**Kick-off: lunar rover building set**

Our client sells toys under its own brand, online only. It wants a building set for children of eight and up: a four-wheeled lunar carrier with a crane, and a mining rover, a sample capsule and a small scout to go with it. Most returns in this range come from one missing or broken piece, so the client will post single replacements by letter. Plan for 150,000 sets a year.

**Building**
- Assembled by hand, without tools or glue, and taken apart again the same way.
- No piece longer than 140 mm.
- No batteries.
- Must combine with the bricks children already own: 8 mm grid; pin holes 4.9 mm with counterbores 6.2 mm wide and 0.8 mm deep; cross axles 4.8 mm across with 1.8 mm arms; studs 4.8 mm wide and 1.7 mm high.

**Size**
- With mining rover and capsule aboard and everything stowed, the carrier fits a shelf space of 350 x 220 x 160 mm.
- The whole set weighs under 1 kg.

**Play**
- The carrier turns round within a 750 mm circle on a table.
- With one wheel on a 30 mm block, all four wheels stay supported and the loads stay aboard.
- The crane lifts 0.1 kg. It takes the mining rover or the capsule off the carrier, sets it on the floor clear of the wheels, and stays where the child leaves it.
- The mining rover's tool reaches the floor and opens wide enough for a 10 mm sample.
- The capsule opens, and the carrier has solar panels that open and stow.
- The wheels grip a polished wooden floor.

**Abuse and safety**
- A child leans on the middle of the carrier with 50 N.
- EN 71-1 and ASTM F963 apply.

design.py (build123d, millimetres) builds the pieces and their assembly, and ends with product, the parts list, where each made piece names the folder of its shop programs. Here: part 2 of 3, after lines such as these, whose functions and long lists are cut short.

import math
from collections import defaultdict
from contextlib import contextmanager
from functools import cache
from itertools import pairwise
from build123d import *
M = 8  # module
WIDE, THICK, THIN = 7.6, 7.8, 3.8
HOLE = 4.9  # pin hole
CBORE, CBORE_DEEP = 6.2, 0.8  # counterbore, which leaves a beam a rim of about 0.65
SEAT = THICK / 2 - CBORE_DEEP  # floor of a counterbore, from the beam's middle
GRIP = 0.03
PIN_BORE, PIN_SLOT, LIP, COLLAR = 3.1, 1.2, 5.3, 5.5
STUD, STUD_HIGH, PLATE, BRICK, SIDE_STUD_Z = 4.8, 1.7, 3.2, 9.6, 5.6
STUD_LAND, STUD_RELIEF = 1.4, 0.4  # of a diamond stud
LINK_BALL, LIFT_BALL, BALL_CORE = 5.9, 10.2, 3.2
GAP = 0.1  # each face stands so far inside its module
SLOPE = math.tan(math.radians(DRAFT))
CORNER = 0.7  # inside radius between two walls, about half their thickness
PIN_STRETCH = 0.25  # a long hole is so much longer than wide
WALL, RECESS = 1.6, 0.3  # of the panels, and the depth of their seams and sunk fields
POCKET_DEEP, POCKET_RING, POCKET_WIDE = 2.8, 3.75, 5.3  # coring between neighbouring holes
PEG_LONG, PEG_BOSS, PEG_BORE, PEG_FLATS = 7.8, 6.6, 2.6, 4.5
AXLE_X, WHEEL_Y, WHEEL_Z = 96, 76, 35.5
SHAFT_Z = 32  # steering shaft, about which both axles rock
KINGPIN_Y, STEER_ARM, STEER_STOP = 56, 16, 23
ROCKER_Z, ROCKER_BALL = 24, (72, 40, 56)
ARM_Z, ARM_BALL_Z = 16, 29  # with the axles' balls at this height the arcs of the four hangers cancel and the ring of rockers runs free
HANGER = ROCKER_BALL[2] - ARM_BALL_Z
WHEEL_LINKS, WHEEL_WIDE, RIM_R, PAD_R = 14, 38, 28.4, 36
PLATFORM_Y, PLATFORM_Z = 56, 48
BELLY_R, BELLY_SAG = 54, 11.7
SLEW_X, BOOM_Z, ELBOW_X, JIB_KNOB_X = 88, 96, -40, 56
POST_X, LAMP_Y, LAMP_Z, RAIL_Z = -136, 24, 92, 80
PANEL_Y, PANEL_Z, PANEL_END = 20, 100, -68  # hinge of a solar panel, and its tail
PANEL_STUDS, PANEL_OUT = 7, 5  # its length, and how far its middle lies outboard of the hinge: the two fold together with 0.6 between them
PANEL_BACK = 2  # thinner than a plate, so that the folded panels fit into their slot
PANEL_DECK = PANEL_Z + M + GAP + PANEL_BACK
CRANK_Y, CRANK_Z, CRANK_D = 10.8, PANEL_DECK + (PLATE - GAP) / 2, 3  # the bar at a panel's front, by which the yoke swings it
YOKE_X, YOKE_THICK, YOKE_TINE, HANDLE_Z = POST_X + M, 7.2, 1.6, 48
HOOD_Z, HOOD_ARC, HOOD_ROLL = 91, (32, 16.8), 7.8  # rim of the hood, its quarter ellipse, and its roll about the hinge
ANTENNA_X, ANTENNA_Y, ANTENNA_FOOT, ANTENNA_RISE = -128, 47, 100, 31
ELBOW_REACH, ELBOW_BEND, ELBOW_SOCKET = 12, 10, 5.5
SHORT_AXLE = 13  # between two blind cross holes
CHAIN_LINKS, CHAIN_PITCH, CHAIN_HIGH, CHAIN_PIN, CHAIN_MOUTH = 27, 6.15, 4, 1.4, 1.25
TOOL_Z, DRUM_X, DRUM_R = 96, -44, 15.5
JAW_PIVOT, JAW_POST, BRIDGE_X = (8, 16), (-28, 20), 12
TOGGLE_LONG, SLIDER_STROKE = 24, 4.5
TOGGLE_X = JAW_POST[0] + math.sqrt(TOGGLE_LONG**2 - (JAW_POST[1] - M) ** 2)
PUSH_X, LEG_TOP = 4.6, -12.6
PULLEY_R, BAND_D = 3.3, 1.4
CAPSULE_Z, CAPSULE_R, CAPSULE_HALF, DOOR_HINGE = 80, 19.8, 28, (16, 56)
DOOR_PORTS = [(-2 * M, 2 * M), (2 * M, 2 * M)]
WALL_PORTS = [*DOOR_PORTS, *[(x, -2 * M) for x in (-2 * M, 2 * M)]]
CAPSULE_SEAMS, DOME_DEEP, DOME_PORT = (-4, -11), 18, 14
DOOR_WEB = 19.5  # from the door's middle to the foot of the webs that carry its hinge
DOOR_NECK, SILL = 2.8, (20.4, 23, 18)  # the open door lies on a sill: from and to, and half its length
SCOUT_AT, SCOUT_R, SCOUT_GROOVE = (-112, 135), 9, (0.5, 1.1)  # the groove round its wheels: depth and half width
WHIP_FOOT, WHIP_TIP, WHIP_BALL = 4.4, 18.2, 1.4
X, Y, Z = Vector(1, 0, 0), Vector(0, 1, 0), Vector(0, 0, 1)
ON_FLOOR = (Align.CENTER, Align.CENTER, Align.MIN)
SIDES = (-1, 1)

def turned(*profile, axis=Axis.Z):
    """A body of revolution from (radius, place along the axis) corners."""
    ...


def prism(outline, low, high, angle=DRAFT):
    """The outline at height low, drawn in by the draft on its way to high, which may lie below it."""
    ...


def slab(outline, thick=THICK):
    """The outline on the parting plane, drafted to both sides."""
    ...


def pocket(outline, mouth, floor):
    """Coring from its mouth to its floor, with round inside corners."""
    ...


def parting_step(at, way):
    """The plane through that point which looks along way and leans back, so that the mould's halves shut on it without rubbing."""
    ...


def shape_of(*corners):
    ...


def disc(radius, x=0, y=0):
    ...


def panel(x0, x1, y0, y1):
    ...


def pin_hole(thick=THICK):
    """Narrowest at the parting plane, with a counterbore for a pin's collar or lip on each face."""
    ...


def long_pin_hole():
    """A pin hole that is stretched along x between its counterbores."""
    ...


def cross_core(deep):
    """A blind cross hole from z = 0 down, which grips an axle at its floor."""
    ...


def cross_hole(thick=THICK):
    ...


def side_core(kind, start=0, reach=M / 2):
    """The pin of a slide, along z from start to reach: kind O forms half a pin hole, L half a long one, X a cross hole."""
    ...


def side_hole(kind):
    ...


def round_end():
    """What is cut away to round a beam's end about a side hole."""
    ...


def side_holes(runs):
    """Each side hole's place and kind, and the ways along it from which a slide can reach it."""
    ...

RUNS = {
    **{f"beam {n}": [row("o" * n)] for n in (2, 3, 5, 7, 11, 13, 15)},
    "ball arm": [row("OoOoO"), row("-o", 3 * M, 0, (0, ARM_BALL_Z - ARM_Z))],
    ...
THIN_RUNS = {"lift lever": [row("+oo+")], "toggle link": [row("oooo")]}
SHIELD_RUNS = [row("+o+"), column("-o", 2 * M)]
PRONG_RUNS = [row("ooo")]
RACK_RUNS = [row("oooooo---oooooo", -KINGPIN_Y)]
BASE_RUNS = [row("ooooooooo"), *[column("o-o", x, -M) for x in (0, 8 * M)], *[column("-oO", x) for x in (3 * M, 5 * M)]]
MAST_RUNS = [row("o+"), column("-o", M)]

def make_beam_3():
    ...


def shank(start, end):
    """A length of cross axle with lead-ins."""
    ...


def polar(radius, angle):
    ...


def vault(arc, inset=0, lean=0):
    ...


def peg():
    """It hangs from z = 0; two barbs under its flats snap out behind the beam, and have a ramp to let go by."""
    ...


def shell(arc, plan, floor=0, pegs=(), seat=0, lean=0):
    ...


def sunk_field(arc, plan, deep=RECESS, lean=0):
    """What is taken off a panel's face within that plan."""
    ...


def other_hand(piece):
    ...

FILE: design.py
HOOD_SEAT, HOOD_HINGE = 100 - HOOD_Z, PANEL_Z - HOOD_Z
HOOD_X, STRIPE_X, WING_X = -136, -112, -96
ROLL_FROM = PANEL_END - PANEL_STUDS * M - 0.2 - HOOD_X  # the hood is flat ahead of the solar panel
ROLL_STEP = parting_step((ROLL_FROM, 0, HOOD_ARC[1] - WALL), X)
CHEEK_Y, CHEEK_ARC, CHEEK_X = 28, (24, 15.2), -128
FAIRING_X, FAIRING_Y, FAIRING_Z, FAIRING_ARC, FAIRING_LEAN = -40, 12, 66, (22, 12), 4.3
COWL_Y, COWL_Z, COWL_ARC, COWL_FLOOR = 22, 76, (24.4, 22), 6
PEGS = {  # places, and the height of their seats
    "hood": ([(-M, -4), (0, -4)], HOOD_SEAT),
    "hood stripe": ([(0, -4)], HOOD_SEAT),
    "hood wing": ([(-M, -4), (0, -4)], HOOD_SEAT),
    "cheek": ([(0, 12), (M, 12)], HOOD_Z - 84),
    "side fairing": ([(0, -2), (4 * M, -2)], 0),
    "front cowl": ([(0, 4)], 14),
    "middle cowl": ([(0, 4)], 14),
    "rear cowl": ([(0, 4), (M, 4)], 14),
}


HOOD_TIE, COWL_TIE = (20, 7.5), (14.8, 11.5)  # an axle ties three neighbouring shells, so that all their pegs share a knock
TIES = {
    **{name: (HOOD_ARC, Vector(x, *HOOD_TIE)) for name, x in (("hood", 2 * M), ("hood stripe", 0), ("hood wing", -M))},
    **{f"{name} cowl": (COWL_ARC, Vector(0, *COWL_TIE)) for name in ("front", "middle", "rear")},
}


def tie_lug(name):
    arc, at = TIES[name]
    with BuildPart() as lug:
        add(prism(panel(at.X - 2.1, at.X + 2.1, at.Y - 3.9, at.Y + 3.9), arc[1], at.Z - 3.7))
        add(vault(arc, 0.4), mode=Mode.INTERSECT)
        add(Plane(at, Z, X) * side_core("X", -M / 2), mode=Mode.SUBTRACT)
    return lug.part


def hood_section(rolled):
    """Inboard the wall runs flat, or rolls down round the hinge line, where the solar panel folds over it."""
    wide, top = HOOD_ARC
    with BuildSketch() as section:
        Ellipse(wide, top)
        Ellipse(wide - WALL, top - WALL, mode=Mode.SUBTRACT)
        Rectangle(wide + 1, top + 1, align=(Align.MIN, Align.MIN), mode=Mode.INTERSECT)
        if rolled:
            with BuildSketch():
                with Locations((0, HOOD_HINGE)):
                    Circle(HOOD_ROLL)
                    Circle(HOOD_ROLL - WALL, mode=Mode.SUBTRACT)
                    Rectangle(M, M, align=(Align.MAX, Align.MIN), mode=Mode.INTERSECT)
        else:
            add(panel(-HOOD_ROLL, 0, top - WALL, top))
    return section.sketch


def roll(inset):
    with BuildPart() as drum:
        with Locations((0, 0, HOOD_HINGE)):
            Cylinder(HOOD_ROLL - inset, 12 * M, rotation=(0, 90, 0))
    return drum.part


def hood(name, plan, roll_from=-3 * M):
    top = HOOD_ARC[1]
    with BuildPart() as piece:
        for rolled, way in ((True, X), (False, -X)):
            extrude((Plane.YZ.offset(roll_from) * hood_section(rolled)).faces(), 6 * M, dir=way)
        add(prism(plan, 0, top + 1), mode=Mode.INTERSECT)
        add(tie_lug(name))
        for x, y in PEGS[name][0]:
            with BuildPart():
                add(prism(disc(PEG_BOSS / 2, x, y), top - 0.4, HOOD_SEAT))
                if x > roll_from:
                    add(roll(0.4), mode=Mode.INTERSECT)
            add(Pos(x, y, HOOD_SEAT) * peg())
            add(prism(disc(PEG_BORE / 2, x, y), HOOD_SEAT - PEG_LONG, HOOD_HINGE + 3.6 if x > roll_from else top - WALL), mode=Mode.SUBTRACT)
    return piece.part


def eye_core(drop, long=M):
    """The pin hole of a hung eye and the window over it, along x."""
    with BuildSketch() as section:
        Circle(HOLE / 2)
        add(panel(WALL - WIDE / 2, WIDE / 2 - WALL, THICK / 2, drop - 1.4))
    with BuildPart() as core:
        extrude((Plane.YZ.offset(-SEAT - 0.3) * section.sketch).faces(), long, dir=X)
    return core.part


def hung_eye(drop):
    """A pin hole along x, on two webs that rise to z = drop."""
    x, y = SEAT + drop * SLOPE, WIDE / 2 + drop * SLOPE
    with BuildPart() as hung:
        add(prism(panel(-x, x, -y, y), drop, -M / 2))
        add(Plane((0, 0, 0), -Z, Y) * round_end(), mode=Mode.SUBTRACT)
        add(eye_core(drop), mode=Mode.SUBTRACT)
    return hung.part


def make_right_hood():
    start, end, post = -32, 20 - GAP, (ANTENNA_X - HOOD_X, ANTENNA_Y - PANEL_Y)
    foot = ANTENNA_FOOT - HOOD_Z - GAP
    with BuildPart() as boss:
        add(prism(disc(4.9, *post), foot + 4, foot - THICK))
        add(vault(HOOD_ARC, 0.4), mode=Mode.INTERSECT)
        add(prism(disc(WIDE / 2, *post), foot - THICK + 1, foot))
    with BuildPart() as set_back:  # the roll's front edge leans
        add(prism(panel(ROLL_FROM - 1, ROLL_FROM + 1, -2 * M, 0), 0, HOOD_ARC[1] - WALL, 0))
        split(bisect_by=ROLL_STEP, keep=Keep.BOTTOM)
    with BuildPart() as piece:
        add(hood("hood", shape_of((start, -9), (end, -9), (end, 34), (5, 34), (5, 29), (-7, 27), (start, 0.8)), ROLL_FROM))
        add(set_back.part, mode=Mode.SUBTRACT)
        add(boss.part)
        add(prism(disc(WIDE / 2 + 0.15, *post), foot + M, foot), mode=Mode.SUBTRACT)
        with Locations((*post, foot - THICK / 2)):
            add(cross_hole(), mode=Mode.SUBTRACT)
    return piece.part


def make_left_hood():
    return other_hand(make_right_hood())


def make_hood_stripe():
    half = M / 2 - GAP
    return hood("hood stripe", panel(-half, half, -9, 34))


def make_right_hood_wing():
    """Its tip carries the solar panel's pivot."""
    start, end = GAP - 12, 20 - GAP
    with BuildPart() as piece:
        with Locations((2 * M, 0, HOOD_HINGE)):
            add(hung_eye(HOOD_ROLL - 0.8))
        with BuildPart(mode=Mode.INTERSECT):
            add(roll(0.4))
            Box(6 * M, M, 6 * M, align=(Align.CENTER, Align.MIN, Align.CENTER))
        add(hood("hood wing", shape_of((start, -9), (end - 9, -9), (end - 9, -4.8), (end, -4.8), (end, 4.4), (-3, 27), (-4, 34), (start, 34))))
        add(sunk_field(HOOD_ARC, panel(start + 1.3, start + 6.4, 26.5, 29.5)), mode=Mode.SUBTRACT)
    return piece.part


def make_left_hood_wing():
    return other_hand(make_right_hood_wing())


def make_left_cheek():
    """A boss and its scoop mirror those under the antenna."""
    plan = shape_of((-25, 6), (12 - GAP, 6), (12 - GAP, 26), (-3, 26), (-3, 22), (-17, 19.5), (-25, 10))
    post, (places, seat) = (ANTENNA_X - CHEEK_X, ANTENNA_Y - CHEEK_Y), PEGS["cheek"]
    floor, top = seat + 1.3, CHEEK_ARC[1]
    with BuildPart() as boss:
        add(prism(disc(WIDE / 2 - 0.3, *post), GAP, floor))
        add(vault(CHEEK_ARC, 0.6), mode=Mode.SUBTRACT)
    with BuildPart() as backing:
        add(prism(disc(4.9, *post), top, seat + GAP))
        add(vault(CHEEK_ARC, 0.3), mode=Mode.INTERSECT)
    with BuildPart() as cheek:
        add(shell(CHEEK_ARC, plan, GAP, places, seat))
        add([boss.part, backing.part])
        add(prism(disc(WIDE / 2, *post), top, floor), mode=Mode.SUBTRACT)
    return cheek.part


def make_right_cheek():
    return other_hand(make_left_cheek())


def make_left_side_fairing():
    """Its lower edge is set back at the front, and has a half-round dimple there."""
    plan = shape_of((-44, -5.8), (40, -5.8), (40, -2), (36, 3.5), (-10, 15), (-27.5, 16.5), (-27.5, 9.5), (-44, 9.5))
    crease = -1.6
    with BuildSketch() as dimple:
        add(disc(2.4, -4 * M, crease))
        add(panel(-5 * M, -3 * M, -M, crease - 0.2), mode=Mode.INTERSECT)
    with BuildPart() as fairing:
        add(shell(FAIRING_ARC, plan, -M / 2, *PEGS["side fairing"], FAIRING_LEAN))
        add(sunk_field(FAIRING_ARC, shape_of((-6 * M, -M), (-30, -M), (-24, crease), (-6 * M, crease)), RECESS, FAIRING_LEAN), mode=Mode.SUBTRACT)
        add(sunk_field(FAIRING_ARC, dimple.sketch, 2 * RECESS, FAIRING_LEAN), mode=Mode.SUBTRACT)
    return fairing.part


def make_right_side_fairing():
    return other_hand(make_left_side_fairing())


def cowl(name, *plan):
    with BuildPart() as piece:
        add(shell(COWL_ARC, shape_of(*plan), COWL_FLOOR, *PEGS[name]))
        add(tie_lug(name))
    return piece.part


def make_left_front_cowl():
    return cowl("front cowl", (-5, 0), (4 - GAP, 0), (4 - GAP, 26), (-18, 26), (-18, 21), (-11, 14), (-7, 7))


def make_right_front_cowl():
    return other_hand(make_left_front_cowl())


def make_middle_cowl():
    return cowl("middle cowl", (GAP - 4, 0), (4 - GAP, 0), (4 - GAP, 26), (GAP - 4, 26))


def make_left_rear_cowl():
    return cowl("rear cowl", (GAP - 4, 0), (16, 0), (18, 3), (3.5, 22), (3.5, 26), (GAP - 4, 26))


def make_right_rear_cowl():
    return other_hand(make_left_rear_cowl())


def capsule_skin(ports, hole):
    """A pin hole stands in a scoop at each port, turned toward the middle; two seams run along the lower half."""
    arc, floor, half = (CAPSULE_R, CAPSULE_R), M / 2 + GAP, CAPSULE_HALF - GAP
    with BuildPart() as bosses:
        add([prism(disc(WIDE / 2 + 0.3, *at), CAPSULE_R, floor) for at in ports])
        add(vault(arc, 0.4), mode=Mode.INTERSECT)
    with BuildPart() as skin:
        add(shell(arc, panel(-half, half, -22, 22), floor))
        add([sunk_field(arc, panel(-2 * half, 2 * half, y - 0.5, y + 0.5)) for y in CAPSULE_SEAMS], mode=Mode.SUBTRACT)
        add(bosses.part)
        for at in ports:
            add(prism(disc(WIDE / 2, *at), floor, floor + THICK))
            add(prism(disc(CBORE / 2 + 0.3, *at), CAPSULE_R, floor + THICK), mode=Mode.SUBTRACT)
            add(Plane((*at, M), Vector(at), Z) * hole, mode=Mode.SUBTRACT)
    return skin.part


def make_capsule_wall():
    """Its four long holes centre it on its pins, however wall and frame have shrunk."""
    return capsule_skin(WALL_PORTS, long_pin_hole())


DOOR_STEP = parting_step((0, -DOOR_WEB, M / 2 + GAP), Y)


def make_capsule_door():
    y, z = DOOR_HINGE[1] - CAPSULE_Z, DOOR_HINGE[0]
    with BuildPart() as door:
        for x in (-2 * M, 2 * M):
            add(prism(panel(x - 1.4, x + 1.4, y + WIDE / 2, -8), M / 2 + GAP, z + 1.5))
        split(bisect_by=DOOR_STEP)
        add(vault((CAPSULE_R, CAPSULE_R), 0.4), mode=Mode.SUBTRACT)
        add(capsule_skin(DOOR_PORTS, pin_hole()))
        for x in (-2 * M, 2 * M):
            with Locations((x, -20, z)):
                Box(2.4, 3, DOOR_NECK)
            with Locations(Plane((x, y, z), Y, X)):
                Cylinder(WIDE / 2, WIDE)
                add(side_hole("O"), mode=Mode.SUBTRACT)
        with Locations((0, y, z)):  # the eyes' inner faces are set back for the pins' beads
            Box(2 * (2 * M - SEAT), M, M, mode=Mode.SUBTRACT)
    return door.part


def make_dome():
    """A pin hole stands in a scoop above and below its cross hole."""
    ports = [(0, s * DOME_PORT) for s in SIDES]

    def cap(inset):
        with BuildPart() as solid:
            with BuildSketch(Plane.XZ):
                Ellipse(CAPSULE_R - inset, DOME_DEEP - inset)
                Rectangle(3 * M, 3 * M, align=(Align.MIN, Align.MIN), mode=Mode.INTERSECT)
            revolve(axis=Axis.Z)
        return solid.part

    with BuildPart() as bosses:
        add([prism(disc(WIDE / 2 + 0.4, *at), DOME_DEEP, 0) for at in ports])
        add(cap(0.4), mode=Mode.INTERSECT)
    with BuildPart() as dome:
        add(cap(0))
        add(cap(WALL), mode=Mode.SUBTRACT)
        add([bosses.part, prism(disc(3.6), DOME_DEEP - 0.8, 0)])
        for at in ports:
            add(prism(disc(CBORE / 2 + 0.3, *at), DOME_DEEP, THICK), mode=Mode.SUBTRACT)
            add(Pos(*at, THICK / 2) * pin_hole(), mode=Mode.SUBTRACT)
        with Locations((0, 0, DOME_DEEP / 2)):
            add(cross_hole(DOME_DEEP), mode=Mode.SUBTRACT)
    return dome.part


def make_belly_pan():
    """A bowed tray under the platform, with a bar at each end."""
    half = 2.5 * M - 0.2
    with BuildPart() as pan:
        with BuildSketch(Plane.XZ):
            with Locations((0, BELLY_R - BELLY_SAG)):
                Circle(BELLY_R)
                Circle(BELLY_R - WALL, mode=Mode.SUBTRACT)
            Rectangle(7 * M + 1.6, 4 * M, mode=Mode.INTERSECT)
        extrude(amount=half - 0.2, both=True)
        for s in SIDES:
            with Locations((s * 4 * M, 0)):
                add(slab(panel(-WIDE / 2, WIDE / 2, -half, half)))
            with Locations(*[(s * 4 * M, y) for y in (-M, 0, M)]):
                add(pin_hole(), mode=Mode.SUBTRACT)
            for y in (-2 * M, 2 * M):
                add(Plane((s * 4 * M, y, 0), Z, s * X) * side_core("X", -M / 2 - 0.2), mode=Mode.SUBTRACT)
    return pan.part


def make_boom_panel():
    """Open on its inner side, where the jib's drive shaft runs."""
    long, high = 3.5 * M - GAP, 1.5 * M - 0.2
    bosses = [(x, y) for x in (-2 * M, 2 * M) for y in (-M, M)]
    with BuildSketch() as room:
        Rectangle(2 * long - 2.6, 2 * high - 2.6)
        Rectangle(2 * long + 4, 7)
        with Locations(*bosses):
            Circle(WIDE / 2 + GAP, mode=Mode.SUBTRACT)
    with BuildPart() as side:
        add(slab(panel(-long, long, -high, high)))
        add(pocket(room.sketch, -M / 2, THICK / 2 - 1.2), mode=Mode.SUBTRACT)
        add(prism(panel(-2.5 * M, 2.5 * M, -1.6, 1.6), M / 2, THICK / 2 - RECESS + 0.05), mode=Mode.SUBTRACT)
        with Locations(*bosses):
            add(pin_hole(), mode=Mode.SUBTRACT)
    return side.part


def make_boom_tail():
    with BuildSketch() as plan:
        Circle(WIDE / 2)
        add(shape_of((0, -3.6), (19.5, -2.4), (19.5, 2.4), (0, 3.6)))
    with BuildPart() as tail:
        add(prism(plan.sketch, -THICK / 2, THICK / 2))
        with BuildSketch(Plane.XZ):
            with BuildLine():
                ThreePointArc((4, 4), (12, 2.8), (20, -1))
                Polyline((20, -1), (20, 6), (4, 6), (4, 4))
            make_face()
        extrude(amount=M, both=True, mode=Mode.SUBTRACT)
        add(prism(shape_of((3.8, -1.9), (14, -1.3), (14, 1.3), (3.8, 1.9)), -M / 2, 0.6), mode=Mode.SUBTRACT)
        add(prism(panel(13, 18, -1.1, 1.1), -M / 2, -1.4), mode=Mode.SUBTRACT)
        add(cross_hole(), mode=Mode.SUBTRACT)
    return tail.part


# Nose fittings and studded pieces


def make_grille():
    high = 2 * M - 0.4

    def plan(inset):
        with BuildSketch() as outline:
            with Locations((-2, 0)):
                Ellipse(10 - inset, 14 - inset)
            with Locations((3.8 - inset, 0)):
                Rectangle(3 * M, 4 * M, align=(Align.MAX, Align.CENTER), mode=Mode.INTERSECT)
        return outline.sketch

    with BuildPart() as room:
        loft([Plane.XY * plan(1.3), Plane.XY.offset(high - WALL) * plan(1.5)])
        fillet([edge for edge in room.edges() if edge.center().Z > GAP], CORNER)
    with BuildPart() as grille:
        loft([Plane.XY * plan(0), Plane.XY.offset(high) * plan(0.25)])
        add(room.part, mode=Mode.SUBTRACT)
        add(prism(disc(3.4), high - 1, high - THICK - 2))
        with Locations((0, 0, high)):
            add(cross_core(THICK + 2), mode=Mode.SUBTRACT)
    return grille.part


def make_lamp_base():
    with BuildPart() as base:
        add(turned((0, 0), (7.8, 0), (7.7, 5.8), (6.45, 5.8), (6.4, 1.4), (3.4, 1.4), (3.3, 5), (0, 5)))
        with Locations((0, 0, 5)):
            add(cross_core(5), mode=Mode.SUBTRACT)
    return base.part


def make_lens():
    def cap(radius, foot, top):
        ball = (radius**2 + (top - foot) ** 2) / (2 * (top - foot))
        with Locations((0, 0, top - ball)):
            return Sphere(ball, rotation=(0, 90, 0), mode=Mode.PRIVATE)

    with BuildPart() as lens:
        with BuildPart(mode=Mode.PRIVATE) as hollow:
            add(prism(disc(5.25), -2.5, 3))
            add(cap(5.2, 1.1, 2.5), mode=Mode.INTERSECT)
        add(turned((0, -2.5), (6.44, -2.5), (6.465, 0), (7.7, 0), (7.7, 4), (0, 4)))
        add(cap(7.7, 1, 3.9), mode=Mode.INTERSECT)
        add(hollow.part, mode=Mode.SUBTRACT)
    return lens.part


def make_antenna():
    """Its stub is along y, and the rod leans toward +x."""
    knee = (0, 12)
    rod = turned((0, -5), (1.6, -5), (1.6, -3), (2.1, -3), (2.1, -1.8), (1.6, -1.8), (1.6, 3), (2.1, 3), (2.1, 4.2), (1.6, 4.2), (1.4, 21), (1, 21.4), (0.9, 32), (0, 32), axis=Axis.X)
    with BuildPart() as antenna:
        add(shank(GAP - M, 11), rotation=(0, 0, 90))
        with Locations((0, 10.6)):
            Cylinder(2, 3)
        with Locations(Location(knee, ANTENNA_RISE)):
            add(rod)
            with Locations((30, 0.8)):
                Box(3.6, 1.6, 1.2)
    return antenna.part


def studs(long, wide):
    return [((i - (long - 1) / 2) * M, (j - (wide - 1) / 2) * M) for i in range(long) for j in range(wide)]


def plate(long, wide, high=PLATE, studded=True):
    """A ring under each stud grips the stud below."""
    x, y = long * M / 2 - GAP, wide * M / 2 - GAP
    with BuildSketch() as hollow:
        Rectangle(2 * x - 2.4, 2 * y - 2.4)
        with Locations(*studs(long, wide)):
            Circle(3.4, mode=Mode.SUBTRACT)
    with BuildPart() as piece:
        add(prism(panel(-x, x, -y, y), 0, high - GAP))
        if long * wide > 2:
            extrude(hollow.sketch.faces().filter_by(lambda face: face.area > 2), PLATE - 1.2, dir=Z, mode=Mode.SUBTRACT)
        with Locations(*studs(long, wide)):
            Cylinder((STUD - GRIP) / 2, PLATE - 1.2, align=ON_FLOOR, mode=Mode.SUBTRACT)
        if studded:
            with Locations(*[(*at, high - GAP) for at in studs(long, wide)]):
                Cylinder(STUD / 2, STUD_HIGH, align=ON_FLOOR)
    return piece.part


def make_right_solar_carrier():
    """A plate with the hinge's eye under its tail, and at its front the bar that runs in the yoke."""
    half, drop = PANEL_STUDS * M / 2, PANEL_DECK - PANEL_Z
    with BuildPart() as carrier:
        add(plate(PANEL_STUDS, 4))
        extrude(panel(half - M - 1, half - 0.5, -2 * M + 0.5, 1), PLATE - 1, dir=Z)
        with Locations((half - M / 2, -PANEL_OUT, -drop)):
            add(hung_eye(drop + 0.4))
        with Locations(Plane((0.6 - half, CRANK_Y - PANEL_Y - PANEL_OUT, CRANK_Z - PANEL_DECK), Y, -X)):
            add(turned((0, 0), (CRANK_D / 2, 0), (CRANK_D / 2, M - 0.5), (CRANK_D / 2 - 0.5, M), (0, M)))
    return carrier.part


def make_left_solar_carrier():
    return other_hand(make_right_solar_carrier())


def make_right_solar_back():
    """Notched for the hinge's eye. One round stud places it; the others are diamonds that grip across the line to that one, and so let the two plates shrink unlike."""
    x, y, high = PANEL_STUDS * M / 2 - GAP, 2 * M - GAP, PANEL_BACK - GAP
    pilot = Vector(0, M / 2)
    others = [Vector(a, b) for a, b in studs(PANEL_STUDS, 4) if (a < x - M or b > 0) and Vector(a, b) != pilot]
    with BuildSketch() as diamond:
        Circle(STUD / 2)
        half = [(STUD_LAND / 2, -STUD / 2), (STUD / 2 - STUD_RELIEF, -STUD_LAND / 2), (STUD / 2 - STUD_RELIEF, STUD_LAND / 2), (STUD_LAND / 2, STUD / 2)]
        Polygon(*half, *[(-a, -b) for a, b in half], align=None, mode=Mode.INTERSECT)
    with BuildPart() as back:
        add(prism(panel(-x, x, -y, y), 0, high))
        add(prism(panel(x - M + 0.6, x + M, -PANEL_OUT - 4.3, 4.3 - PANEL_OUT), high, 0), mode=Mode.SUBTRACT)
        with BuildSketch(Plane.XY.offset(high)):
            with Locations(pilot):
                Circle(STUD / 2)
            with Locations(*[Plane(at, at - pilot, Z) for at in others]):
                add(diamond.sketch)
        extrude(amount=STUD_HIGH)
    return back.part


def make_left_solar_back():
    return other_hand(make_right_solar_back())


def make_yoke():
    """A fork at each end for the bar of a solar panel, and between them a cross hole, along y, for the rod."""
    slot = CRANK_D + 2 * GAP
    nearest = PANEL_Y - math.hypot(PANEL_Y - CRANK_Y, CRANK_Z - PANEL_Z)
    with BuildSketch() as outline:
        RectangleRounded(3 * M - 0.4, slot + 2 * YOKE_TINE, 0.5)
    with BuildSketch() as slots:
        for s in SIDES:
            SlotCenterPoint((s * (nearest + M), 0), (s * nearest, 0), slot + M * SLOPE)
    with BuildPart() as yoke:
        add(slab(outline.sketch, YOKE_THICK))
        add([prism(face, s * M / 2, 0) for face in slots.faces() for s in SIDES], mode=Mode.SUBTRACT)
        add(Plane((0, 0, 0), Z, Y) * side_hole("X"), mode=Mode.SUBTRACT)
    return yoke.part


def make_plate_2x4():
    return plate(4, 2)


def make_plate_1x1():
    return plate(1, 1)


SIDE_STUDS = [Vector(x, math.copysign(M - GAP, y), SIDE_STUD_Z) for x, y in studs(4, 2)]


def make_side_brick():
    x, y = 2 * M - GAP, M - GAP
    with BuildPart() as brick:
        add(prism(panel(-x, x, -y, y), 0, BRICK - GAP))
        add(prism(panel(WALL - x, x - WALL, WALL - y, y - WALL), 0, BRICK - WALL), mode=Mode.SUBTRACT)
        for at in studs(4, 2):
            add(prism(disc(3.5, *at), BRICK - 1, 0))
            add(prism(disc((STUD - GRIP) / 2, *at), 0, BRICK - WALL), mode=Mode.SUBTRACT)
            with Locations((*at, BRICK - GAP)):
                Cylinder(STUD / 2, STUD_HIGH, align=ON_FLOOR)
        for at in SIDE_STUDS:
            with Locations(Plane(at, X, Y * at.Y).offset(-0.3)):
                Cylinder(STUD / 2, STUD_HIGH + 0.3, align=ON_FLOOR)
    return brick.part

def make_whip():
    with BuildPart() as whip:
        add(turned((0, 0), (3.8, 0), (3.7, 2.4), (2.6, 3.8), (1.2, WHIP_FOOT), (0.9, WHIP_TIP), (0, WHIP_TIP)))
        with Locations((0, 0, WHIP_TIP)):
            Sphere(WHIP_BALL)
        Cylinder((STUD - GRIP) / 2, PLATE - 1.2, align=ON_FLOOR, mode=Mode.SUBTRACT)
    return whip.part


def make_scout_wheel():
    half, rim, (deep, wide) = THICK / 2, SCOUT_R - 1.5, SCOUT_GROOVE
    spoke_top = half - 0.5
    with BuildSketch() as bays:
        Circle(rim - GAP / 2)
        Circle(WIDE / 2 - GAP / 2, mode=Mode.SUBTRACT)
        with PolarLocations(0, 4, angular_range=180):
            Rectangle(2 * SCOUT_R, 1.1, mode=Mode.SUBTRACT)
    with BuildPart() as wheel:
        add(turned((0, 0), (SCOUT_R - deep, 0), (SCOUT_R - deep, wide - 0.4), (SCOUT_R, wide), (SCOUT_R - 0.05, half), (rim, half), (rim, spoke_top), (WIDE / 2 - GAP, spoke_top), (WIDE / 2 - GAP, half), (0, half)))
        add([pocket(bay, spoke_top, 0.7) for bay in bays.faces()], mode=Mode.SUBTRACT)
        mirror(about=Plane.XY)
        add(cross_hole(), mode=Mode.SUBTRACT)
    return wheel.part


def make_solar_tile():
    """One of its two sockets is long, and grips its stud with its flanks. The other end has the gate, and is set outward."""
    with BuildPart() as tile:
        add(plate(1, 2, studded=False))
        with BuildSketch():
            with Locations(studs(1, 2)[0]):
                SlotCenterToCenter(PIN_STRETCH, STUD - GRIP, rotation=90)
        extrude(amount=PLATE - 1.2, mode=Mode.SUBTRACT)
    return tile.part


def make_stud_block():
    """Its pin hole is along x; two studs carry the scout's hull."""
    top = M / 2 + GAP
    with BuildPart() as block:
        with Locations((0, 0, top - 1)):
            Box(WIDE, 2 * M - 0.4, 2)
        Cylinder(WIDE / 2, WIDE, rotation=(0, 90, 0))
        Box(WIDE, WIDE, top - 1, align=ON_FLOOR)
        with Locations((0, -M / 2, top), (0, M / 2, top)):
            Cylinder(STUD / 2, STUD_HIGH, align=ON_FLOOR)
        add(Plane.YZ * side_hole("O"), mode=Mode.SUBTRACT)
    return block.part


# Mining rover


def make_chain_link():
    """A bar with two stubs at its narrow end; at its wide end two hooks, open toward +z, which clip onto the next link's stubs."""
    r, inner, step, outer = CHAIN_HIGH / 2, 2, 2.95, THICK / 2
    with BuildPart() as link:
        for s in SIDES:
            for start, end, x, y0, y1 in ((0, CHAIN_PITCH - r - 0.2, 0, inner, step - 0.05), (r + 0.2, CHAIN_PITCH, CHAIN_PITCH, step + 0.05, outer)):
                with BuildSketch(Plane.XZ.offset(s * y0)):
                    with Locations((x, 0)):
                        Circle(r)
                    add(panel(start, end, -r, r))
                extrude(amount=s * (y1 - y0))
            with Locations((CHAIN_PITCH / 2, s * step)):
                Box(CHAIN_PITCH - 2 * r - 0.4, 0.4, CHAIN_HIGH)
        Cylinder(CHAIN_PIN / 2, 2 * outer - 2 * GAP, rotation=(90, 0, 0))
        with Locations((CHAIN_PITCH / 2, 0, 0)):
            Box(1, 2 * step - 0.2, 1.1, align=ON_FLOOR)
        with Locations((CHAIN_PITCH, 0)):
            Cylinder(CHAIN_PIN / 2 + GAP, M, rotation=(90, 0, 0), mode=Mode.SUBTRACT)
        with BuildSketch(Plane.XZ):
            with Locations((CHAIN_PITCH, 0)):
                Polygon(*[(s * x, z) for s in SIDES for x, z in ((CHAIN_MOUTH / 2, 0), (CHAIN_MOUTH / 2, 0.8), (CHAIN_PIN / 2 + 0.3, r + GAP))[::s]], align=None)
        extrude(amount=M, both=True, mode=Mode.SUBTRACT)
    return link.part


def make_drum_cup():
    """Open at z = 0, toward its twin; seven pin holes in its end."""
    end, neck = 2 * M - 0.2, 13
    holes = [(0, 0), *[polar(M, math.radians(60 * i + 30)) for i in range(6)]]
    with BuildSketch() as coring:
        Circle(neck - 1.6)
        with Locations(*holes):
            Circle(POCKET_RING, mode=Mode.SUBTRACT)
    with BuildPart() as cup:
        add(turned((DRUM_R - 1.4, 0), (DRUM_R, 0), (DRUM_R - GAP, 5.6), (neck + 1.2, 5.6), (neck + 1.15, 7), (neck, 7), (neck - 0.15, end), (0, end), (0, end - THICK), (neck - 1.5, end - THICK), (neck - 1.4, 4.2), (DRUM_R - 1.5, 4.2)))
        with Locations(*[(*at, end - THICK / 2) for at in holes]):
            add(pin_hole(), mode=Mode.SUBTRACT)
        add([prism(coring.sketch, end, end - POCKET_DEEP), prism(coring.sketch, end - THICK, end - THICK + POCKET_DEEP)], mode=Mode.SUBTRACT)
    return cup.part


def make_jaw():
    """It swings about z; the upright at its tip takes a drum cup. Turned over, it serves the other side."""
    post = Vector(JAW_POST) - Vector(JAW_PIVOT)
    tip = DRUM_X - JAW_PIVOT[0]
    with BuildSketch() as arm:
        with BuildLine():
            ThreePointArc((0, 3.6), (post.X / 2, post.Y + 3.2), (post.X, post.Y + 3.7))
            Polyline((post.X, post.Y + 3.7), (tip + 3.2, post.Y + 3.7), (tip + 3.2, post.Y - 3.7), (post.X, post.Y - 3.7), (0, -3.6), (0, 3.6))
        make_face()
        Circle(WIDE / 2)
    coring = [shape_of((x0, -x0 / 9 - 2.3), (x1, -x1 / 9 - 2.3), (x1, y1), (x0, y0)) for x0, x1, y0, y1 in ((-32, -19, 6.3, 5.8), (-17.6, -4, 5.6, 3.2))]
    with BuildPart() as jaw:
        add(slab(arm.sketch))
        add([pocket(outline, s * M / 2, s * 0.8) for outline in coring for s in SIDES], mode=Mode.SUBTRACT)
        add(Plane((tip, post.Y, -M), Z, Y) * make_beam_3())
        add(pin_hole(), mode=Mode.SUBTRACT)
        with Locations(post, post - X * M):
            add(cross_hole(), mode=Mode.SUBTRACT)
    return jaw.part


def make_slider():
    """A slot for the mast's two legs, whose ends are its stops."""
    tail, middle = BRIDGE_X - WIDE / 2 - 0.2, (SLIDER_STROKE / 2 - 1.5 * M, 0)
    with BuildSketch() as plan:
        SlotCenterPoint(middle, (-2 * M, 0), COLLAR + 2.9)
        add(panel(TOGGLE_X - 2, PUSH_X - M / 2, -M, M))
        for s in SIDES:
            with Locations((TOGGLE_X, s * M)):
                Circle(WIDE / 2)
                Rectangle(tail - TOGGLE_X, WIDE, align=(Align.MIN, Align.CENTER))
    with BuildSketch() as slot:
        SlotCenterPoint(middle, (-2 * M, 0), COLLAR + 0.3)
    with BuildPart() as slider:
        add(slab(plan.sketch))
        add([prism(slot.sketch, s * M / 2, 0) for s in SIDES], mode=Mode.SUBTRACT)
        for s in SIDES:
            add([prism(panel(-3.4, 0.8, s * M - 2.4, s * M + 2.4), t * M / 2, t * WALL / 2) for t in SIDES], mode=Mode.SUBTRACT)
            with Locations((TOGGLE_X, s * M)):
                add(cross_hole(), mode=Mode.SUBTRACT)
            add(Plane((PUSH_X, s * M, 0), Z, s * Y) * side_core("X", -M / 2), mode=Mode.SUBTRACT)
    return slider.part


def make_band():
    """A silicone band as it lies stretched round the two pulleys."""
    with BuildSketch() as loop:
        SlotCenterToCenter(2 * JAW_POST[1], 2 * PULLEY_R + BAND_D)
    path = loop.wire()
    with BuildPart() as band:
        with BuildSketch(Plane(path @ 0, z_dir=path % 0)):
            Circle(BAND_D / 2)
        sweep(path=path)
    return band.part


# What mates with what. A face is (kind, middle, axis, length) in its piece's coordinates.

MATES = {("pin", "hole"): "snap", ("axle", "cross"): "press", ("peg", "hole"): "press", ("ball", "socket"): "snap"}
O = Vector()


def lattice_faces(runs, thick=THICK):
    faces = [("hole" if kind == "o" else "cross", at, Z, thick) for run in runs for at, kind in run if kind in "o+"]
    return faces + [("cross" if kind == "X" else "hole", at, ways[0], WIDE) for at, kind, ways in side_holes(runs)]


def peg_faces(name, hand=1):
    places, seat = PEGS[name]
    ties = [TIES[name][1]] if name in TIES else []
    return [("pin", Vector(x, hand * y, seat - PEG_LONG / 2), Z, PEG_LONG) for x, y in places] + [("cross", Vector(at.X, hand * at.Y, at.Z), X, 4) for at in ties]


def stud_faces(long, wide, high=PLATE):
    return [face for x, y in studs(long, wide) for face in (("hole", Vector(x, y, 1), Z, 2), ("peg", Vector(x, y, high + 0.8), Z, STUD_HIGH))]


def along(kind, axis, start, end, at=O):
    return (kind, at + axis * ((start + end) / 2), axis, end - start)


JAW_TIP = Vector(DRUM_X - JAW_PIVOT[0], JAW_POST[1] - JAW_PIVOT[1])
ANTENNA_HOLE = Vector(ANTENNA_X - HOOD_X, ANTENNA_Y - PANEL_Y, ANTENNA_FOOT - HOOD_Z - M / 2)
FACES = {
    **{name: lattice_faces(runs) for name, runs in RUNS.items()},
    "capsule base": lattice_faces(BASE_RUNS),
    **{name: lattice_faces(runs, THIN) for name, runs in THIN_RUNS.items()},
    **{f"axle {n}": [("axle", O, X, n * M)] for n in range(2, 13)},
    **{f"stop axle {n}": [along("axle", X, -n * M, 0)] for n in (2, 3, 4)},
    **{name: [("cross", O, Z, THICK)] for name in ("knob gear", "elbow gear", "small gear", "boom gear", "track gear", "sprocket", "scout wheel", "claw", "boom tail")},
    **{name: [("cross", O, X, long)] for name, long in (("bush", M), ("half bush", M / 2), ("sleeve", M), ("axle joiner", 2 * M), ("band pulley", M / 2), ("worm", M))},
    "short axle": [("axle", O, X, SHORT_AXLE)],
    "wheel axle": [along("axle", X, -WHEEL_WIDE, 0)],
    **{name: [along("pin", X, -M, M)] for name in ("friction pin", "smooth pin", "grip pin")},
    **{name: [along("pin", X, -2 * M, M)] for name in ("long pin", "long smooth pin")},
    **{name: [along("pin", X, -2 * M, 0)] for name in ("stop pin", "door grip pin")},
    **{name: [along("axle", X, -M, 0), along("pin", X, 0, M)] for name in ("axle pin", "smooth axle pin")},
    "long axle pin": [along("axle", X, -ELBOW_SOCKET, 0), along("pin", X, 0, 2 * M)],
    "ball pin": [along("pin", X, -M, 0), ("ball", X * (M / 2), X, LINK_BALL)],
    "hanger": [("socket", X * x, Z, 4) for x in (0, HANGER)],
    "rack": lattice_faces(RACK_RUNS),
    "yoke": [("cross", O, Y, 6)],
    "ring": [("hole", O, Z, THICK)],
    "boom tie": [("hole", X * x, Z, THICK) for x in (0, 4 * M)],
    "tee connector": [("cross", O, X, 3 * M)],
    "cross connector": [("cross", O, X, 3 * M), ("cross", O, Z, THICK)],
    "side rail": [("cross", O, Z, THICK), along("axle", X, 2.5 * M, 2.5 * M + ELBOW_SOCKET)],
    "elbow": [along("cross", Y, 0, ELBOW_SOCKET, X * ELBOW_REACH), along("cross", X, 0, ELBOW_SOCKET, Y * ELBOW_REACH)],
    "lamp bracket": [*[("hole", Y * y, Z, THICK) for y in (-M, M)], *[("cross", Vector(-M, y), X, M) for y in (0, LAMP_Z - RAIL_Z)]],
    "track shield": lattice_faces(SHIELD_RUNS),
    "ball mast": [*lattice_faces(MAST_RUNS), *[along("pin", Y, -3 * M, -2 * M, X * x) for x in (0, M)]],
    "ball post": [("pin", Y * -M, Y, M)],
    "prong": [*lattice_faces(PRONG_RUNS), ("cross", Vector(2 * M, -M), Y, M)],
    "turntable top": [("hole", Vector(x, s * 2 * M, M), Y, WIDE) for x in (-M, 0, M) for s in SIDES],
    "turntable base": [("hole", Vector(x, s * M, -M / 2 - GAP), Y, WIDE) for x in (-M, 0, M) for s in SIDES],
    "tread link": [("hole", Y * y, Z, 3) for y in (-M, M)],
    "pad": [along("peg", Z, -2.4, 0, Y * y) for y in (-M, M)],
    "wheel face": [along("cross", Z, -M, 3)],
    "hub disc": [along("cross", Z, 0, 6)],
    "knuckle": [along("cross", Z, -M, 1.5 * M), *[("cross", X * (s * STEER_ARM), Z, THICK) for s in SIDES]],
    "right hood": [*peg_faces("hood"), ("cross", ANTENNA_HOLE, Z, M)],
    "left hood": [*peg_faces("hood", -1), ("cross", ANTENNA_HOLE - Y * (2 * ANTENNA_HOLE.Y), Z, M)],
    **{f"{side} hood wing": [*peg_faces("hood wing", hand), ("hole", Vector(2 * M, 0, HOOD_HINGE), X, WIDE)] for side, hand in (("left", -1), ("right", 1))},
    **{f"{side} {name}": peg_faces(name, hand) for name in ("cheek", "side fairing", "front cowl", "rear cowl") for side, hand in (("left", 1), ("right", -1))},
    **{name: peg_faces(name) for name in ("hood stripe", "middle cowl")},
    "capsule wall": [("hole", Vector(*at, M), Z, THICK) for at in WALL_PORTS],
    "capsule door": [("hole", Vector(x, DOOR_HINGE[1] - CAPSULE_Z, DOOR_HINGE[0]), X, WIDE) for x in (-2 * M, 2 * M)],
    "dome": [along("cross", Z, 0, DOME_DEEP)],
    "belly pan": [("cross", Vector(s * 4 * M, y), X, WIDE) for s in SIDES for y in (-2 * M, 2 * M)],
    "boom panel": [("hole", Vector(x, y), Z, THICK) for x in (-2 * M, 2 * M) for y in (-M, M)],
    "grille": [along("cross", Z, 6, 2 * M)],
    "lamp base": [along("cross", Z, 0, 5), along("hole", Z, 2, 5.8)],
    "lens": [along("peg", Z, -2.5, 0)],
    "antenna": [along("axle", Y, -M, M)],
    **{f"{side} solar carrier": [*stud_faces(PANEL_STUDS, 4), ("hole", Vector((PANEL_STUDS - 1) * M / 2, -hand * PANEL_OUT, PANEL_Z - PANEL_DECK), X, WIDE)] for side, hand in (("left", -1), ("right", 1))},
    **{f"{side} solar back": stud_faces(PANEL_STUDS, 4, PANEL_BACK)[1::2] for side in ("left", "right")},
    "plate 2x4": stud_faces(4, 2),
    "plate 1x1": stud_faces(1, 1),
    "side brick": [*stud_faces(4, 2, BRICK), *[("peg", at + Y * math.copysign(0.8, at.Y), Y, STUD_HIGH) for at in SIDE_STUDS]],
    "whip": stud_faces(1, 1)[:1],
    "solar tile": stud_faces(1, 2)[::2],
    "stud block": [("hole", O, X, WIDE), *[("peg", Vector(0, y, 5), Z, STUD_HIGH) for y in (-M / 2, M / 2)]],
    "drum cup": [("hole", Vector(0, y, 1.5 * M), Z, THICK) for y in (-M, 0, M)],
    "jaw": [("hole", O, Z, THICK), ("cross", Vector(JAW_POST) - Vector(JAW_PIVOT), Z, THICK), *[("hole", JAW_TIP + Z * z, Y, THICK) for z in (-M, 0, M)]],
    "slider": [face for s in SIDES for face in (("cross", Vector(TOGGLE_X, s * M), Z, THICK), ("cross", Vector(PUSH_X, s * M), Y, WIDE))],
}

COLOURS = {
    "Black": "#17181a", "White": "#f2f1ec", "Grey": "#a3a7ab", "Dark grey": "#5c6064",
    "Red": "#c8151b", "Blue": "#1560b8", "Azure": "#0a9fdc", "Navy": "#12305a",
    "Yellow": "#f0be1e", "Tan": "#d8c08c", "Brown": "#6e3a22", "Clear blue": "#2f7be0",
}
COLOURS |= {f"Spare {name.lower()}": COLOURS[name] for name in ("Tan", "Grey")}  # the rocks that lie outside the capsule


def material_of(name):
    if name.endswith("pin") or ("axle" in name and name not in ("axle joiner", "axle beam")) or name in ("worm", "tread link", "chain link", "ball post", "ball mast"):
        return "acetal (POM)"
    if name.endswith("gear") or name in ("hanger", "antenna", "whip"):
        return "PA6"
    return {"pad": "TPE", "lens": "PC", "crystal": "PC"}.get(name, "ABS")


@cache
def shape(name):
    return globals()["make_" + name.replace(" ", "_")]()


# The building steps. Each call sets copies down and is one step of the order of assembly.

PLACES, SHAPE_OF, COPIES, BODIES, EXTRA_JOINS = defaultdict(list), {}, {}, defaultdict(list), []
STEPS, BODY, ORIGIN = [[]], ["chassis"], [Vector()]


@contextmanager
def body(name, origin=None):
    BODY.append(name)
    ORIGIN.append(ORIGIN[-1] if origin is None else Vector(origin))
    yield
    BODY.pop()
    ORIGIN.pop()


@contextmanager
def group(name, way):
    """What is built aside, and then brought in from that way."""
    STEPS.append([])
    yield
    STEPS[-2].append({"group": name, "steps": STEPS.pop(), "from": way})


def put(colour, name, *places, x=X, z=Z, way=None, on=None):
    """Copies with their x and z axes as given; they come from their z unless a way is named."""
    piece, copies = f"{colour} {name}", []
    SHAPE_OF[piece] = name
    for at in places:
        PLACES[piece].append(Location(Plane(ORIGIN[-1] + Vector(at), x, z)))
        copies.append(f"{piece}-{len(PLACES[piece])}")
        COPIES[copies[-1]] = (name, PLACES[piece][-1])
        BODIES[on or BODY[-1]].append(copies[-1])
    STEPS[-1].append({"put": copies, "from": z if way is None else way})
    return copies[0] if len(copies) == 1 else copies


def rod(colour, name, way, *places, x=None, z=None, on=None):
    """Pins, axles and bushes come along their length, with their -x end first unless x is named."""
    return put(colour, name, *places, x=way if x is None else x, z=(X if abs(way.Z) > 0.5 else Z) if z is None else z, way=way, on=on)


def pins(way, *collars):
    return rod("Black", "friction pin", way, *collars)


def long_pins(way, *collars, x=None):
    return rod("Blue", "long pin", way, *collars, x=x)


def flat(colour, name, at, x, y, way):
    """A bent beam whose first run lies along x and whose second along y."""
    return put(colour, name, at, x=x, z=x.cross(y), way=way)


def snap_ring(copies):
    EXTRA_JOINS.extend([a, b, "snap"] for a, b in pairwise(copies + copies[:1]))


END, SIDE = {-1: "front", 1: "rear"}, {-1: "left", 1: "right"}
NAMED = {}  # the copies that joints, stops and couples speak of


def build_axle(e):
    """An axle beam with its knuckles, toothed track rod and ball arms; it slides onto the steering shaft, and its rack into the pinion."""
    x, rod_x = e * AXLE_X, e * (AXLE_X - STEER_ARM)
    with body(f"{END[e]} axle"), group(f"{END[e]} axle", e * X):
        NAMED[END[e], "beam"] = put("Black", "axle beam", (x, -KINGPIN_Y, SHAFT_Z), x=Y)
        rod("Blue", "long pin", e * X, *[(x + e * 4, y, SHAFT_Z) for y in (-16, 16)], z=Y)  # their beads lie across the long holes
        for way in SIDES:
            put("Black", "beam 5", (x + way * M, -16, SHAFT_Z), x=Y, z=way * X)
        for s in SIDES:
            pins(-Z, *[(x, s * y, 28) for y in (24, 40)])
            flat("Black", "tee beam", (x, s * 24, 24), s * Y, -e * X, -Z)
            pins(-Z, *[(e * at, s * 32, 20) for at in (80, 96)])
            flat("Dark grey", "ball arm", (x, s * 32, ARM_Z), -e * X, Z, -Z)
            rod("Red", "ball pin", s * Y, (e * ROCKER_BALL[0], s * 36, ARM_BALL_Z))
            with body(f"{END[e]} {SIDE[s]} knuckle"):
                with group(f"{END[e]} {SIDE[s]} knuckle", s * Y):
                    NAMED[END[e], SIDE[s], "knuckle"] = put("Grey", "knuckle", (x, s * KINGPIN_Y, SHAFT_Z), x=s * X)
                    rod("Red", "wheel axle", -s * Y, (x, s * (KINGPIN_Y + 4.2), WHEEL_Z), on=f"{END[e]} {SIDE[s]} wheel")
                put("Grey", "half bush", (x, s * KINGPIN_Y, SHAFT_Z + 6), x=Z, z=X, way=e * X)
                rod("Yellow", "stop axle 3", Z, (x, s * KINGPIN_Y, SHAFT_Z + 1.5 * M + CBORE_DEEP))
        NAMED[END[e], "rack"] = put("Black", "rack", (rod_x, 0, SHAFT_Z + M), x=Y, on=f"{END[e]} track rod")
        for s in SIDES:
            rod("Tan", "stop axle 2", Z, (rod_x, s * KINGPIN_Y, SHAFT_Z + 1.5 * M), on=f"{END[e]} {SIDE[s]} knuckle")


def build_chassis():
    """A spine of stacked beams round the steering shaft, whose two pinions steer the axles opposite ways."""
    # Geared 4 to 1, the shaft's twist costs the front wheels 1 degree, and an axle's full rock steers its wheels by 1.7
    with body("steering shaft"):
        rod("Brown", "axle 11", X, (0, 0, SHAFT_Z))
        for e in SIDES:
            rod("Black", "axle joiner", e * X, (e * 44, 0, SHAFT_Z))
            rod("Black", "axle 10", e * X, (e * 84, 0, SHAFT_Z))
            put("Black", "bulkhead", (e * 56, 0, 24), x=Z, z=Y, way=e * X, on="chassis")
            NAMED[END[e], "pinion"] = put("Grey", "small gear", (e * (AXLE_X - STEER_ARM), 0, SHAFT_Z), x=Z, z=e * X)
    long_pins(-Y, *[(e * 56, -4, z) for e in SIDES for z in (24, 40, 48, 56)])
    for s in SIDES:
        for z in (24, 40, 48):
            put("Black", "beam 15", (-56, s * M, z), z=s * Y)
    put("Black", "beam 15", (-56, M, 56), z=Y)
    for x in (-24, 8):  # the folded jib rests on these two links
        with group(f"deck link {x}", -Y):
            put("Dark grey", "beam 2", (x, 0, 56), x=Z, z=Y)
            long_pins(-Y, (x, -4, 56), (x, -4, 64))
    put("Black", "beam 15", (-56, -M, 56), z=-Y)
    for e in SIDES:
        build_axle(e)
        with group(f"{END[e]} bulkhead", e * X):
            put("Black", "bulkhead", (e * 112, 0, 24), x=Z, z=Y)
            long_pins(-Y, *[(e * 112, -4, z) for z in (40, 48)])
            for s in SIDES:
                flat("Black", "bent beam 2x4", (e * 112, s * M, 56), -Z, -e * X, s * Y)
    put("Black", "knob gear", (120, 0, SHAFT_Z), x=Y, z=X, on="steering shaft")
    rod("Grey", "bush", -X, (-120, 0, SHAFT_Z), on="steering shaft")
    for s in SIDES:  # each splice holds the bulkheads' bent beams at both of their upper holes
        with group(f"{SIDE[s]} rear splice", s * Y):
            put("Dark grey", "beam 11", (32, s * 16, 56), z=s * Y)
            pins(-s * Y, *[(x, s * 12, 56) for x in (32, 48, 80, 96, 104)])
            rod("Blue", "long axle pin", s * Y, (112, s * 20, 56), x=-s * Y)
            put("Dark grey", "elbow", (112, s * 20, 56 - ELBOW_REACH), x=Z, z=-s * X, way=s * Y)
        with group(f"{SIDE[s]} front splice", s * Y):
            put("Black", "beam 13", (POST_X, s * 16, 56), z=s * Y)
            pins(-s * Y, *[(x, s * 12, 56) for x in (POST_X, -120, -112, -48, -40)])
            long_pins(s * Y, (-104, s * 20, 56))
            flat("Black", "dogleg", (-120, s * M, 56), Z, X, -s * Y)
        if s < 0:
            with group("turntable", Y):  # its halves are pressed together on the table, with about 15 N
                NAMED["race"] = put("Black", "turntable base", (SLEW_X, 0, 60 + GAP))
                NAMED["turntable"] = put("Black", "turntable top", (SLEW_X, 0, 64), on="turret")
            build_nose_core()


def build_nose_core():
    """Two posts with the tow eye at their foot, the hood's keel at their head, and between them the guide of the solar panels' rod."""
    with group("nose core", Y):
        flat("Dark grey", "nose keel", (-168, 0, 104), X, -Z, Y)
        long_pins(Y, *[(x, 4, z) for x, z in ((-168, 104), (-160, 104), (POST_X, 104), (POST_X, 96))])
        long_pins(-Y, (-144, -4, 104))
        for s in SIDES:
            put("White", "beam 3", (-168, s * M, 104), z=s * Y)
            put("Black", "ring", (-144, s * M, 104), z=s * Y)
        put("Black", "beam 11", (POST_X, -M, 24), x=Z, z=-Y)
        with group("tow eye", Y):
            put("Red", "ring", (POST_X, 0, 24), z=Y)
            long_pins(Y, (POST_X, 4, 24))
        with group("rod guide", Y):
            flat("Black", "rod guide", (POST_X, 0, HANDLE_Z - M), Z, X, Y)
            long_pins(Y, *[(POST_X, 4, z) for z in (HANDLE_Z - M, HANDLE_Z)])
        put("Black", "beam 11", (POST_X, M, 24), x=Z, z=Y)


def build_side(s):
    """A side's rocker with its two ball links, and the platform above it."""
    out = s * Y
    pins(out, *[(x, s * 12, z) for x, z in ((-24, 24), (24, 24), (-24, 40), (24, 40), (-M, 24), (M, 24))])
    put("Dark grey", "beam 5", *[(e * 24, s * 16, 24) for e in SIDES], x=Z, z=out)
    put("Black", "beam 3", (-M, s * 16, ROCKER_Z), z=out)
    rod("Grey", "smooth pin", out, (0, s * 20, ROCKER_Z))
    pins(out, *[(e * 24, s * 20, 32) for e in SIDES])  # the rocker's stops
    with body(f"{SIDE[s]} rocker"), group(f"{SIDE[s]} rocker", out):
        put("Dark grey", "beam 15", (-56, s * 24, ROCKER_Z), z=out)
        for e in SIDES:
            long_pins(out, (e * 56, s * 28, ROCKER_Z))
            pins(-out, (e * 48, s * 20, ROCKER_Z))
            flat("Black", "bent beam 3x3", (e * 56, s * 16, ROCKER_Z), Z, -e * X, -out)
            with group(f"{END[e]} {SIDE[s]} rocker spacer", out):
                put("Black", "ring", (e * 56, s * 24, 40), z=out)
                long_pins(out, (e * 56, s * 28, 40))
            flat("Dark grey", "bent beam 3x5", (e * 56, s * 32, ROCKER_BALL[2]), -Z, e * X, out)
            rod("Red", "ball pin", out, (e * ROCKER_BALL[0], s * 36, ROCKER_BALL[2]))
    for e in SIDES:
        put("Grey", "hanger", (e * ROCKER_BALL[0], s * ROCKER_BALL[1], ROCKER_BALL[2]), x=-Z, z=out, on=f"{END[e]} {SIDE[s]} hanger")
    pins(out, *[(e * 24, s * 20, PLATFORM_Z) for e in SIDES])
    put("White", "beam 7", (-24, s * 24, PLATFORM_Z), z=out)
    rod("Black", "friction pin", out, *[(x, s * 28, PLATFORM_Z) for x in (-16, 0, 16)], z=X)  # their lips lie across the long holes
    with body("chassis", (0, s * PLATFORM_Y, 0)), group(f"{SIDE[s]} platform", out):
        put("White", "platform frame", (0, 0, PLATFORM_Z))
        put("White", "belly pan", (0, 0, PLATFORM_Z), way=-Z)
        for e in SIDES:
            rod("Red", "axle 2", e * X, *[(e * 36, y, PLATFORM_Z) for y in (-16, 16)])
            for t in SIDES:
                with group(f"{SIDE[s]} locator {e} {t}", Z):
                    put("Grey", "locator", (e * 40, t * 24, PLATFORM_Z + M), x=-t * Y)
                    pins(-Z, (e * 40, t * 24, PLATFORM_Z + 4))
                    rod("Red", "axle 2", -e * X, (e * 36, t * 16, PLATFORM_Z + M))
                    rod("Red", "bush", -e * X, (e * 32, t * 16, PLATFORM_Z + M))


def build_deck():
    """Two beams that carry the side fairings, the ends of the side rails and the balls of the travel lock."""
    put("Dark grey", "cross beam 11", (-72, M, 64), z=Y)
    with group("rail stand", -Y):
        flat("Black", "bent beam 3x3", (-72, 0, 64), X, Z, Y)
        long_pins(-Y, (-72, -4, 64), (-56, -4, 64))
    put("Dark grey", "cross beam 11", (-72, -M, 64), z=-Y)
    rod("Red", "ball pin", Z, *[(0, s * M, 68) for s in SIDES])
    rod("Black", "axle 6", Y, (-72, 0, RAIL_Z))
    for s in SIDES:
        put("White", f"{SIDE[s]} side fairing", (FAIRING_X, s * FAIRING_Y, FAIRING_Z), z=s * Y)
        for y in (M, 2 * M):
            rod("White", "sleeve", s * Y, (-72, s * y, RAIL_Z))


def build_yoke():
    """It slides up and down with its rod, and swings both solar panels by their bars."""
    with body("solar lift"), group("yoke", Z):
        put("Black", "yoke", (YOKE_X, 0, CRANK_Z), x=Y, z=X)
        rod("Black", "axle 9", -Z, (YOKE_X, 0, CRANK_Z + 3 - 4.5 * M))


def build_solar_handle():
    """A cross bar with red ends under the nose, on the foot of the yoke's rod."""
    with body("solar lift"), group("solar handle", -Z):
        put("Black", "cross connector", (YOKE_X, 0, HANDLE_Z), x=Y)
        for s in SIDES:
            rod("Grey", "axle 4", s * Y, (YOKE_X, s * 20, HANDLE_Z))
            for colour, y in (("Black", 16), ("Black", 24), ("Red", 32)):
                rod(colour, "sleeve", s * Y, (YOKE_X, s * y, HANDLE_Z))


def build_solar_panel(s):
    """Two plates and twelve tiles that fold into the slot between the hoods; the grip pin at their tail keeps them where the handles leave them."""
    y, middle = s * (PANEL_Y + PANEL_OUT), PANEL_END - PANEL_STUDS * M / 2
    with body(f"{SIDE[s]} solar panel"), group(f"{SIDE[s]} solar panel", X):
        NAMED[SIDE[s], "carrier"] = put("Black", f"{SIDE[s]} solar carrier", (middle, y, PANEL_DECK))
        put("White", f"{SIDE[s]} solar back", (middle, y, PANEL_DECK - PANEL_BACK), way=-Z)
        for t in SIDES:
            for first in (0, 1):
                put("Navy", "solar tile", *[(PANEL_END - 4 - i * M, y + t * M, PANEL_DECK + PLATE) for i in range(first, 6, 2)], x=t * X)


def build_nose():
    """Lamps, rails, pipe, shells and antennas."""
    for s in SIDES:
        out = s * Y
        pins(out, *[(x, s * 12, z) for x, z in ((POST_X, 32), (POST_X, 80), (-112, 80))])
        put("Dark grey", "beam 2", (POST_X, s * 16, 32), x=Vector(-5, 0, 6), z=out)
        put("Black", "nose bearer", (POST_X, s * 16, RAIL_Z), z=out)
        pins(out, (-96, s * 20, 56))
        flat("Black", "bent beam 2x4", (-104, s * 24, 56), Z, X, out)
        with group(f"{SIDE[s]} side rail", out):
            put("Dark grey", "side rail", (-104, s * 32, RAIL_Z), z=out)
            rod("Red", "axle 3", -out, (-104, s * 24, RAIL_Z))
            put("Dark grey", "elbow", (-72 - ELBOW_REACH, s * 20, RAIL_Z), x=X if s > 0 else -Y, way=X)
        with group(f"{SIDE[s]} lamp bracket", out):
            flat("Grey", "lamp bracket", (POST_X, s * LAMP_Y, RAIL_Z), X, Z, out)
            long_pins(-out, *[(POST_X, s * 20, z) for z in (72, 88)], x=out)
            put("Red", "ring", (POST_X, s * 16, 88), z=-out)
            put("Grey", "cross block", (POST_X - M, s * 16, 72), way=-out)
    long_pins(Z, *[(x, s * 16, 84) for x in (-128, -120) for s in SIDES], x=-Z)
    for s in SIDES:
        put("White", "cheek bearer", (CHEEK_X, 28 * s - 12, 88))
    put("Navy", "beam 7", *[(-144, s * 16, 96) for s in SIDES])
    rod("Grey", "axle 3", Z, (-152, 0, 101.5))
    put("Dark grey", "grille", (-152, 0, 84.2), way=-Z)
    build_yoke()
    with group("nose pipe", Z):
        put("Dark grey", "elbow", (-140, 0, 108), x=Z, z=-Y)
        rod("Red", "axle 2", X, (-137.5, 0, 120))
        put("Grey", "locator", (POST_X, 0, 112), x=Z, z=Y, way=X)
        rod("Dark grey", "sleeve", X, (-128, 0, 120))
        long_pins(-Y, (POST_X, -4, 112))
        for s in SIDES:
            put("Grey", "beam 2", (-144, s * M, 112), z=s * Y)
    build_rail("front rail", -160, RAIL_Z, -1, "short axle", SHORT_AXLE)
    for s in SIDES:
        with group(f"{SIDE[s]} lamp", -X):
            put("Dark grey", "lamp base", (-156, s * LAMP_Y, LAMP_Z), x=Z, z=-X)
            put("Clear blue", "lens", (-161.8, s * LAMP_Y, LAMP_Z), x=Z, z=-X)
            rod("Red", "axle 2", X, (-151, s * LAMP_Y, LAMP_Z))
            rod("Black", "sleeve", X, (-152, s * LAMP_Y, LAMP_Z))
        put("White", f"{SIDE[s]} cheek", (CHEEK_X, s * CHEEK_Y, HOOD_Z), z=-Z)
        with group(f"{SIDE[s]} hood", Z):
            put("Red", "hood stripe", (STRIPE_X, s * PANEL_Y, HOOD_Z), x=s * X)
            rod("Grey", "axle 3", X, (STRIPE_X, s * (PANEL_Y + HOOD_TIE[0]), HOOD_Z + HOOD_TIE[1]))
            put("White", f"{SIDE[s]} hood", (HOOD_X, s * PANEL_Y, HOOD_Z), way=-X)
            put("Azure", f"{SIDE[s]} hood wing", (WING_X, s * PANEL_Y, HOOD_Z), way=X)
        with group(f"{SIDE[s]} antenna", Z):
            put("Black", "antenna", (ANTENNA_X, s * ANTENNA_Y, ANTENNA_FOOT), z=-Y)
            rod("Black", "bush", -Z, (ANTENNA_X, s * ANTENNA_Y, ANTENNA_FOOT + 4))
        NAMED[SIDE[s], "panel pin"] = rod("Navy", "grip pin", X, (PANEL_END - M, s * PANEL_Y, PANEL_Z))
        build_solar_panel(s)
    build_solar_handle()


def build_rail(name, x, z, e, dowel, long):
    """A U of two elbows round the nose or the turret's tail."""
    root = x - e * ELBOW_REACH
    with group(name, e * X):
        put("Dark grey", "tee connector", (x, 0, z), x=Y, z=X)
        for s in SIDES:
            rod("Grey", "short axle", s * Y, (x, s * 11, z))
            put("Dark grey", "elbow", (root, s * 12, z), x=e * X if e * s > 0 else s * Y, way=s * Y)
            rod("Grey", dowel, -e * X, (root + e * (ELBOW_SOCKET - long / 2), s * 24, z))


def build_boom():
    """The knob on top turns a worm; its wheel drives a shaft inside the boom, whose pinion turns the gear at the elbow."""
    low, high = BOOM_Z - M, BOOM_Z + M
    ties = (-16, 0, 32, 64)

    def sides(s):
        flat("Black", "boom root", (64, s * M, low), X, Z, s * Y)
        put("White", "boom panel", (16, s * M, BOOM_Z), z=s * Y)

    def stack(s):
        with group(f"{SIDE[s]} boom stack", s * Y):
            put("White", "beam 5", (48, s * 16, low))
            rod("Grey", "axle 3", Z, (48, s * 16, BOOM_Z))
            rod("Grey", "axle 4", Z, (64, s * 16, BOOM_Z + 4))
            put("White", "cross block", *[(x, s * 16, BOOM_Z) for x in (48, 64)], x=-s * Y)
            put("White", "beam 5", (48, s * 16, high))
            put("White", "boom tail", (64, s * 16, high + M))
            if s > 0:
                NAMED["jib wheel"] = put("Grey", "small gear", (JIB_KNOB_X, M, BOOM_Z), x=Y, z=X, way=-Y, on="jib shaft")

    put("White", "cross beam 11", (-16, 0, low), z=Y)
    long_pins(-Y, *[(x, -4, low) for x in ties])
    sides(-1)
    flat("White", "boom tip", (-16, -M, low), -X, Z, -Y)
    with group("upper backbone", Y):
        put("White", "cross beam 11", (-16, 0, high), z=Y)
        long_pins(-Y, *[(x, -4, high) for x in ties])
    sides(1)
    put("Black", "cross block 3", (-16, M, low), x=Z, z=Y)
    stack(1)
    NAMED["jib worm"] = put("Dark grey", "worm", (JIB_KNOB_X, 0, BOOM_Z), x=Z, z=X, way=-Y, on="jib knob")
    stack(-1)
    pins(Z, *[(x, y, high + 4) for x, y in ((-M, 0), (M, 0), (40, 0), (JIB_KNOB_X, -16), (JIB_KNOB_X, 16))])
    with group("boom spine", Z):
        put("White", "boom spine", (0, 0, high + M))
        long_pins(-Y, *[(x, -4, high + M) for x in (16, 32)])
        for s in SIDES:
            put("Azure", "beam 7", (0, s * M, high + M), z=s * Y)
    pins(-Z, *[(x, y, low - 4) for x, y in ((JIB_KNOB_X, -16), (JIB_KNOB_X, 16))])
    put("White", "boom tie", (JIB_KNOB_X, -16, low - M), x=Y, way=-Z)
    with body("jib knob"):
        rod("Red", "axle 6", Z, (JIB_KNOB_X, 0, BOOM_Z + 4))
        put("Black", "knob gear", (JIB_KNOB_X, 0, high + 2 * M))
    with body("jib shaft"):
        rod("Black", "axle 12", -X, (20, M, BOOM_Z))
        NAMED["pinion"] = put("Black", "knob gear", (ELBOW_X + 16, M, BOOM_Z), x=Y, z=-X)
    flat("Azure", "bent beam 2x4", (-M, M, high + M), -X, -Y, Z)
    pins(-Y, *[(ELBOW_X, -12, z) for z in (low, high)])
    put("White", "beam 3", (ELBOW_X, -16, low), x=Z, z=-Y)
    with body("jib"):
        NAMED["elbow gear"] = put("Black", "elbow gear", (ELBOW_X, 0, BOOM_Z), z=Y, way=-X)
        rod("Grey", "stop axle 4", -Y, (ELBOW_X, -20, BOOM_Z))
        with group("jib", Y):
            build_jib()
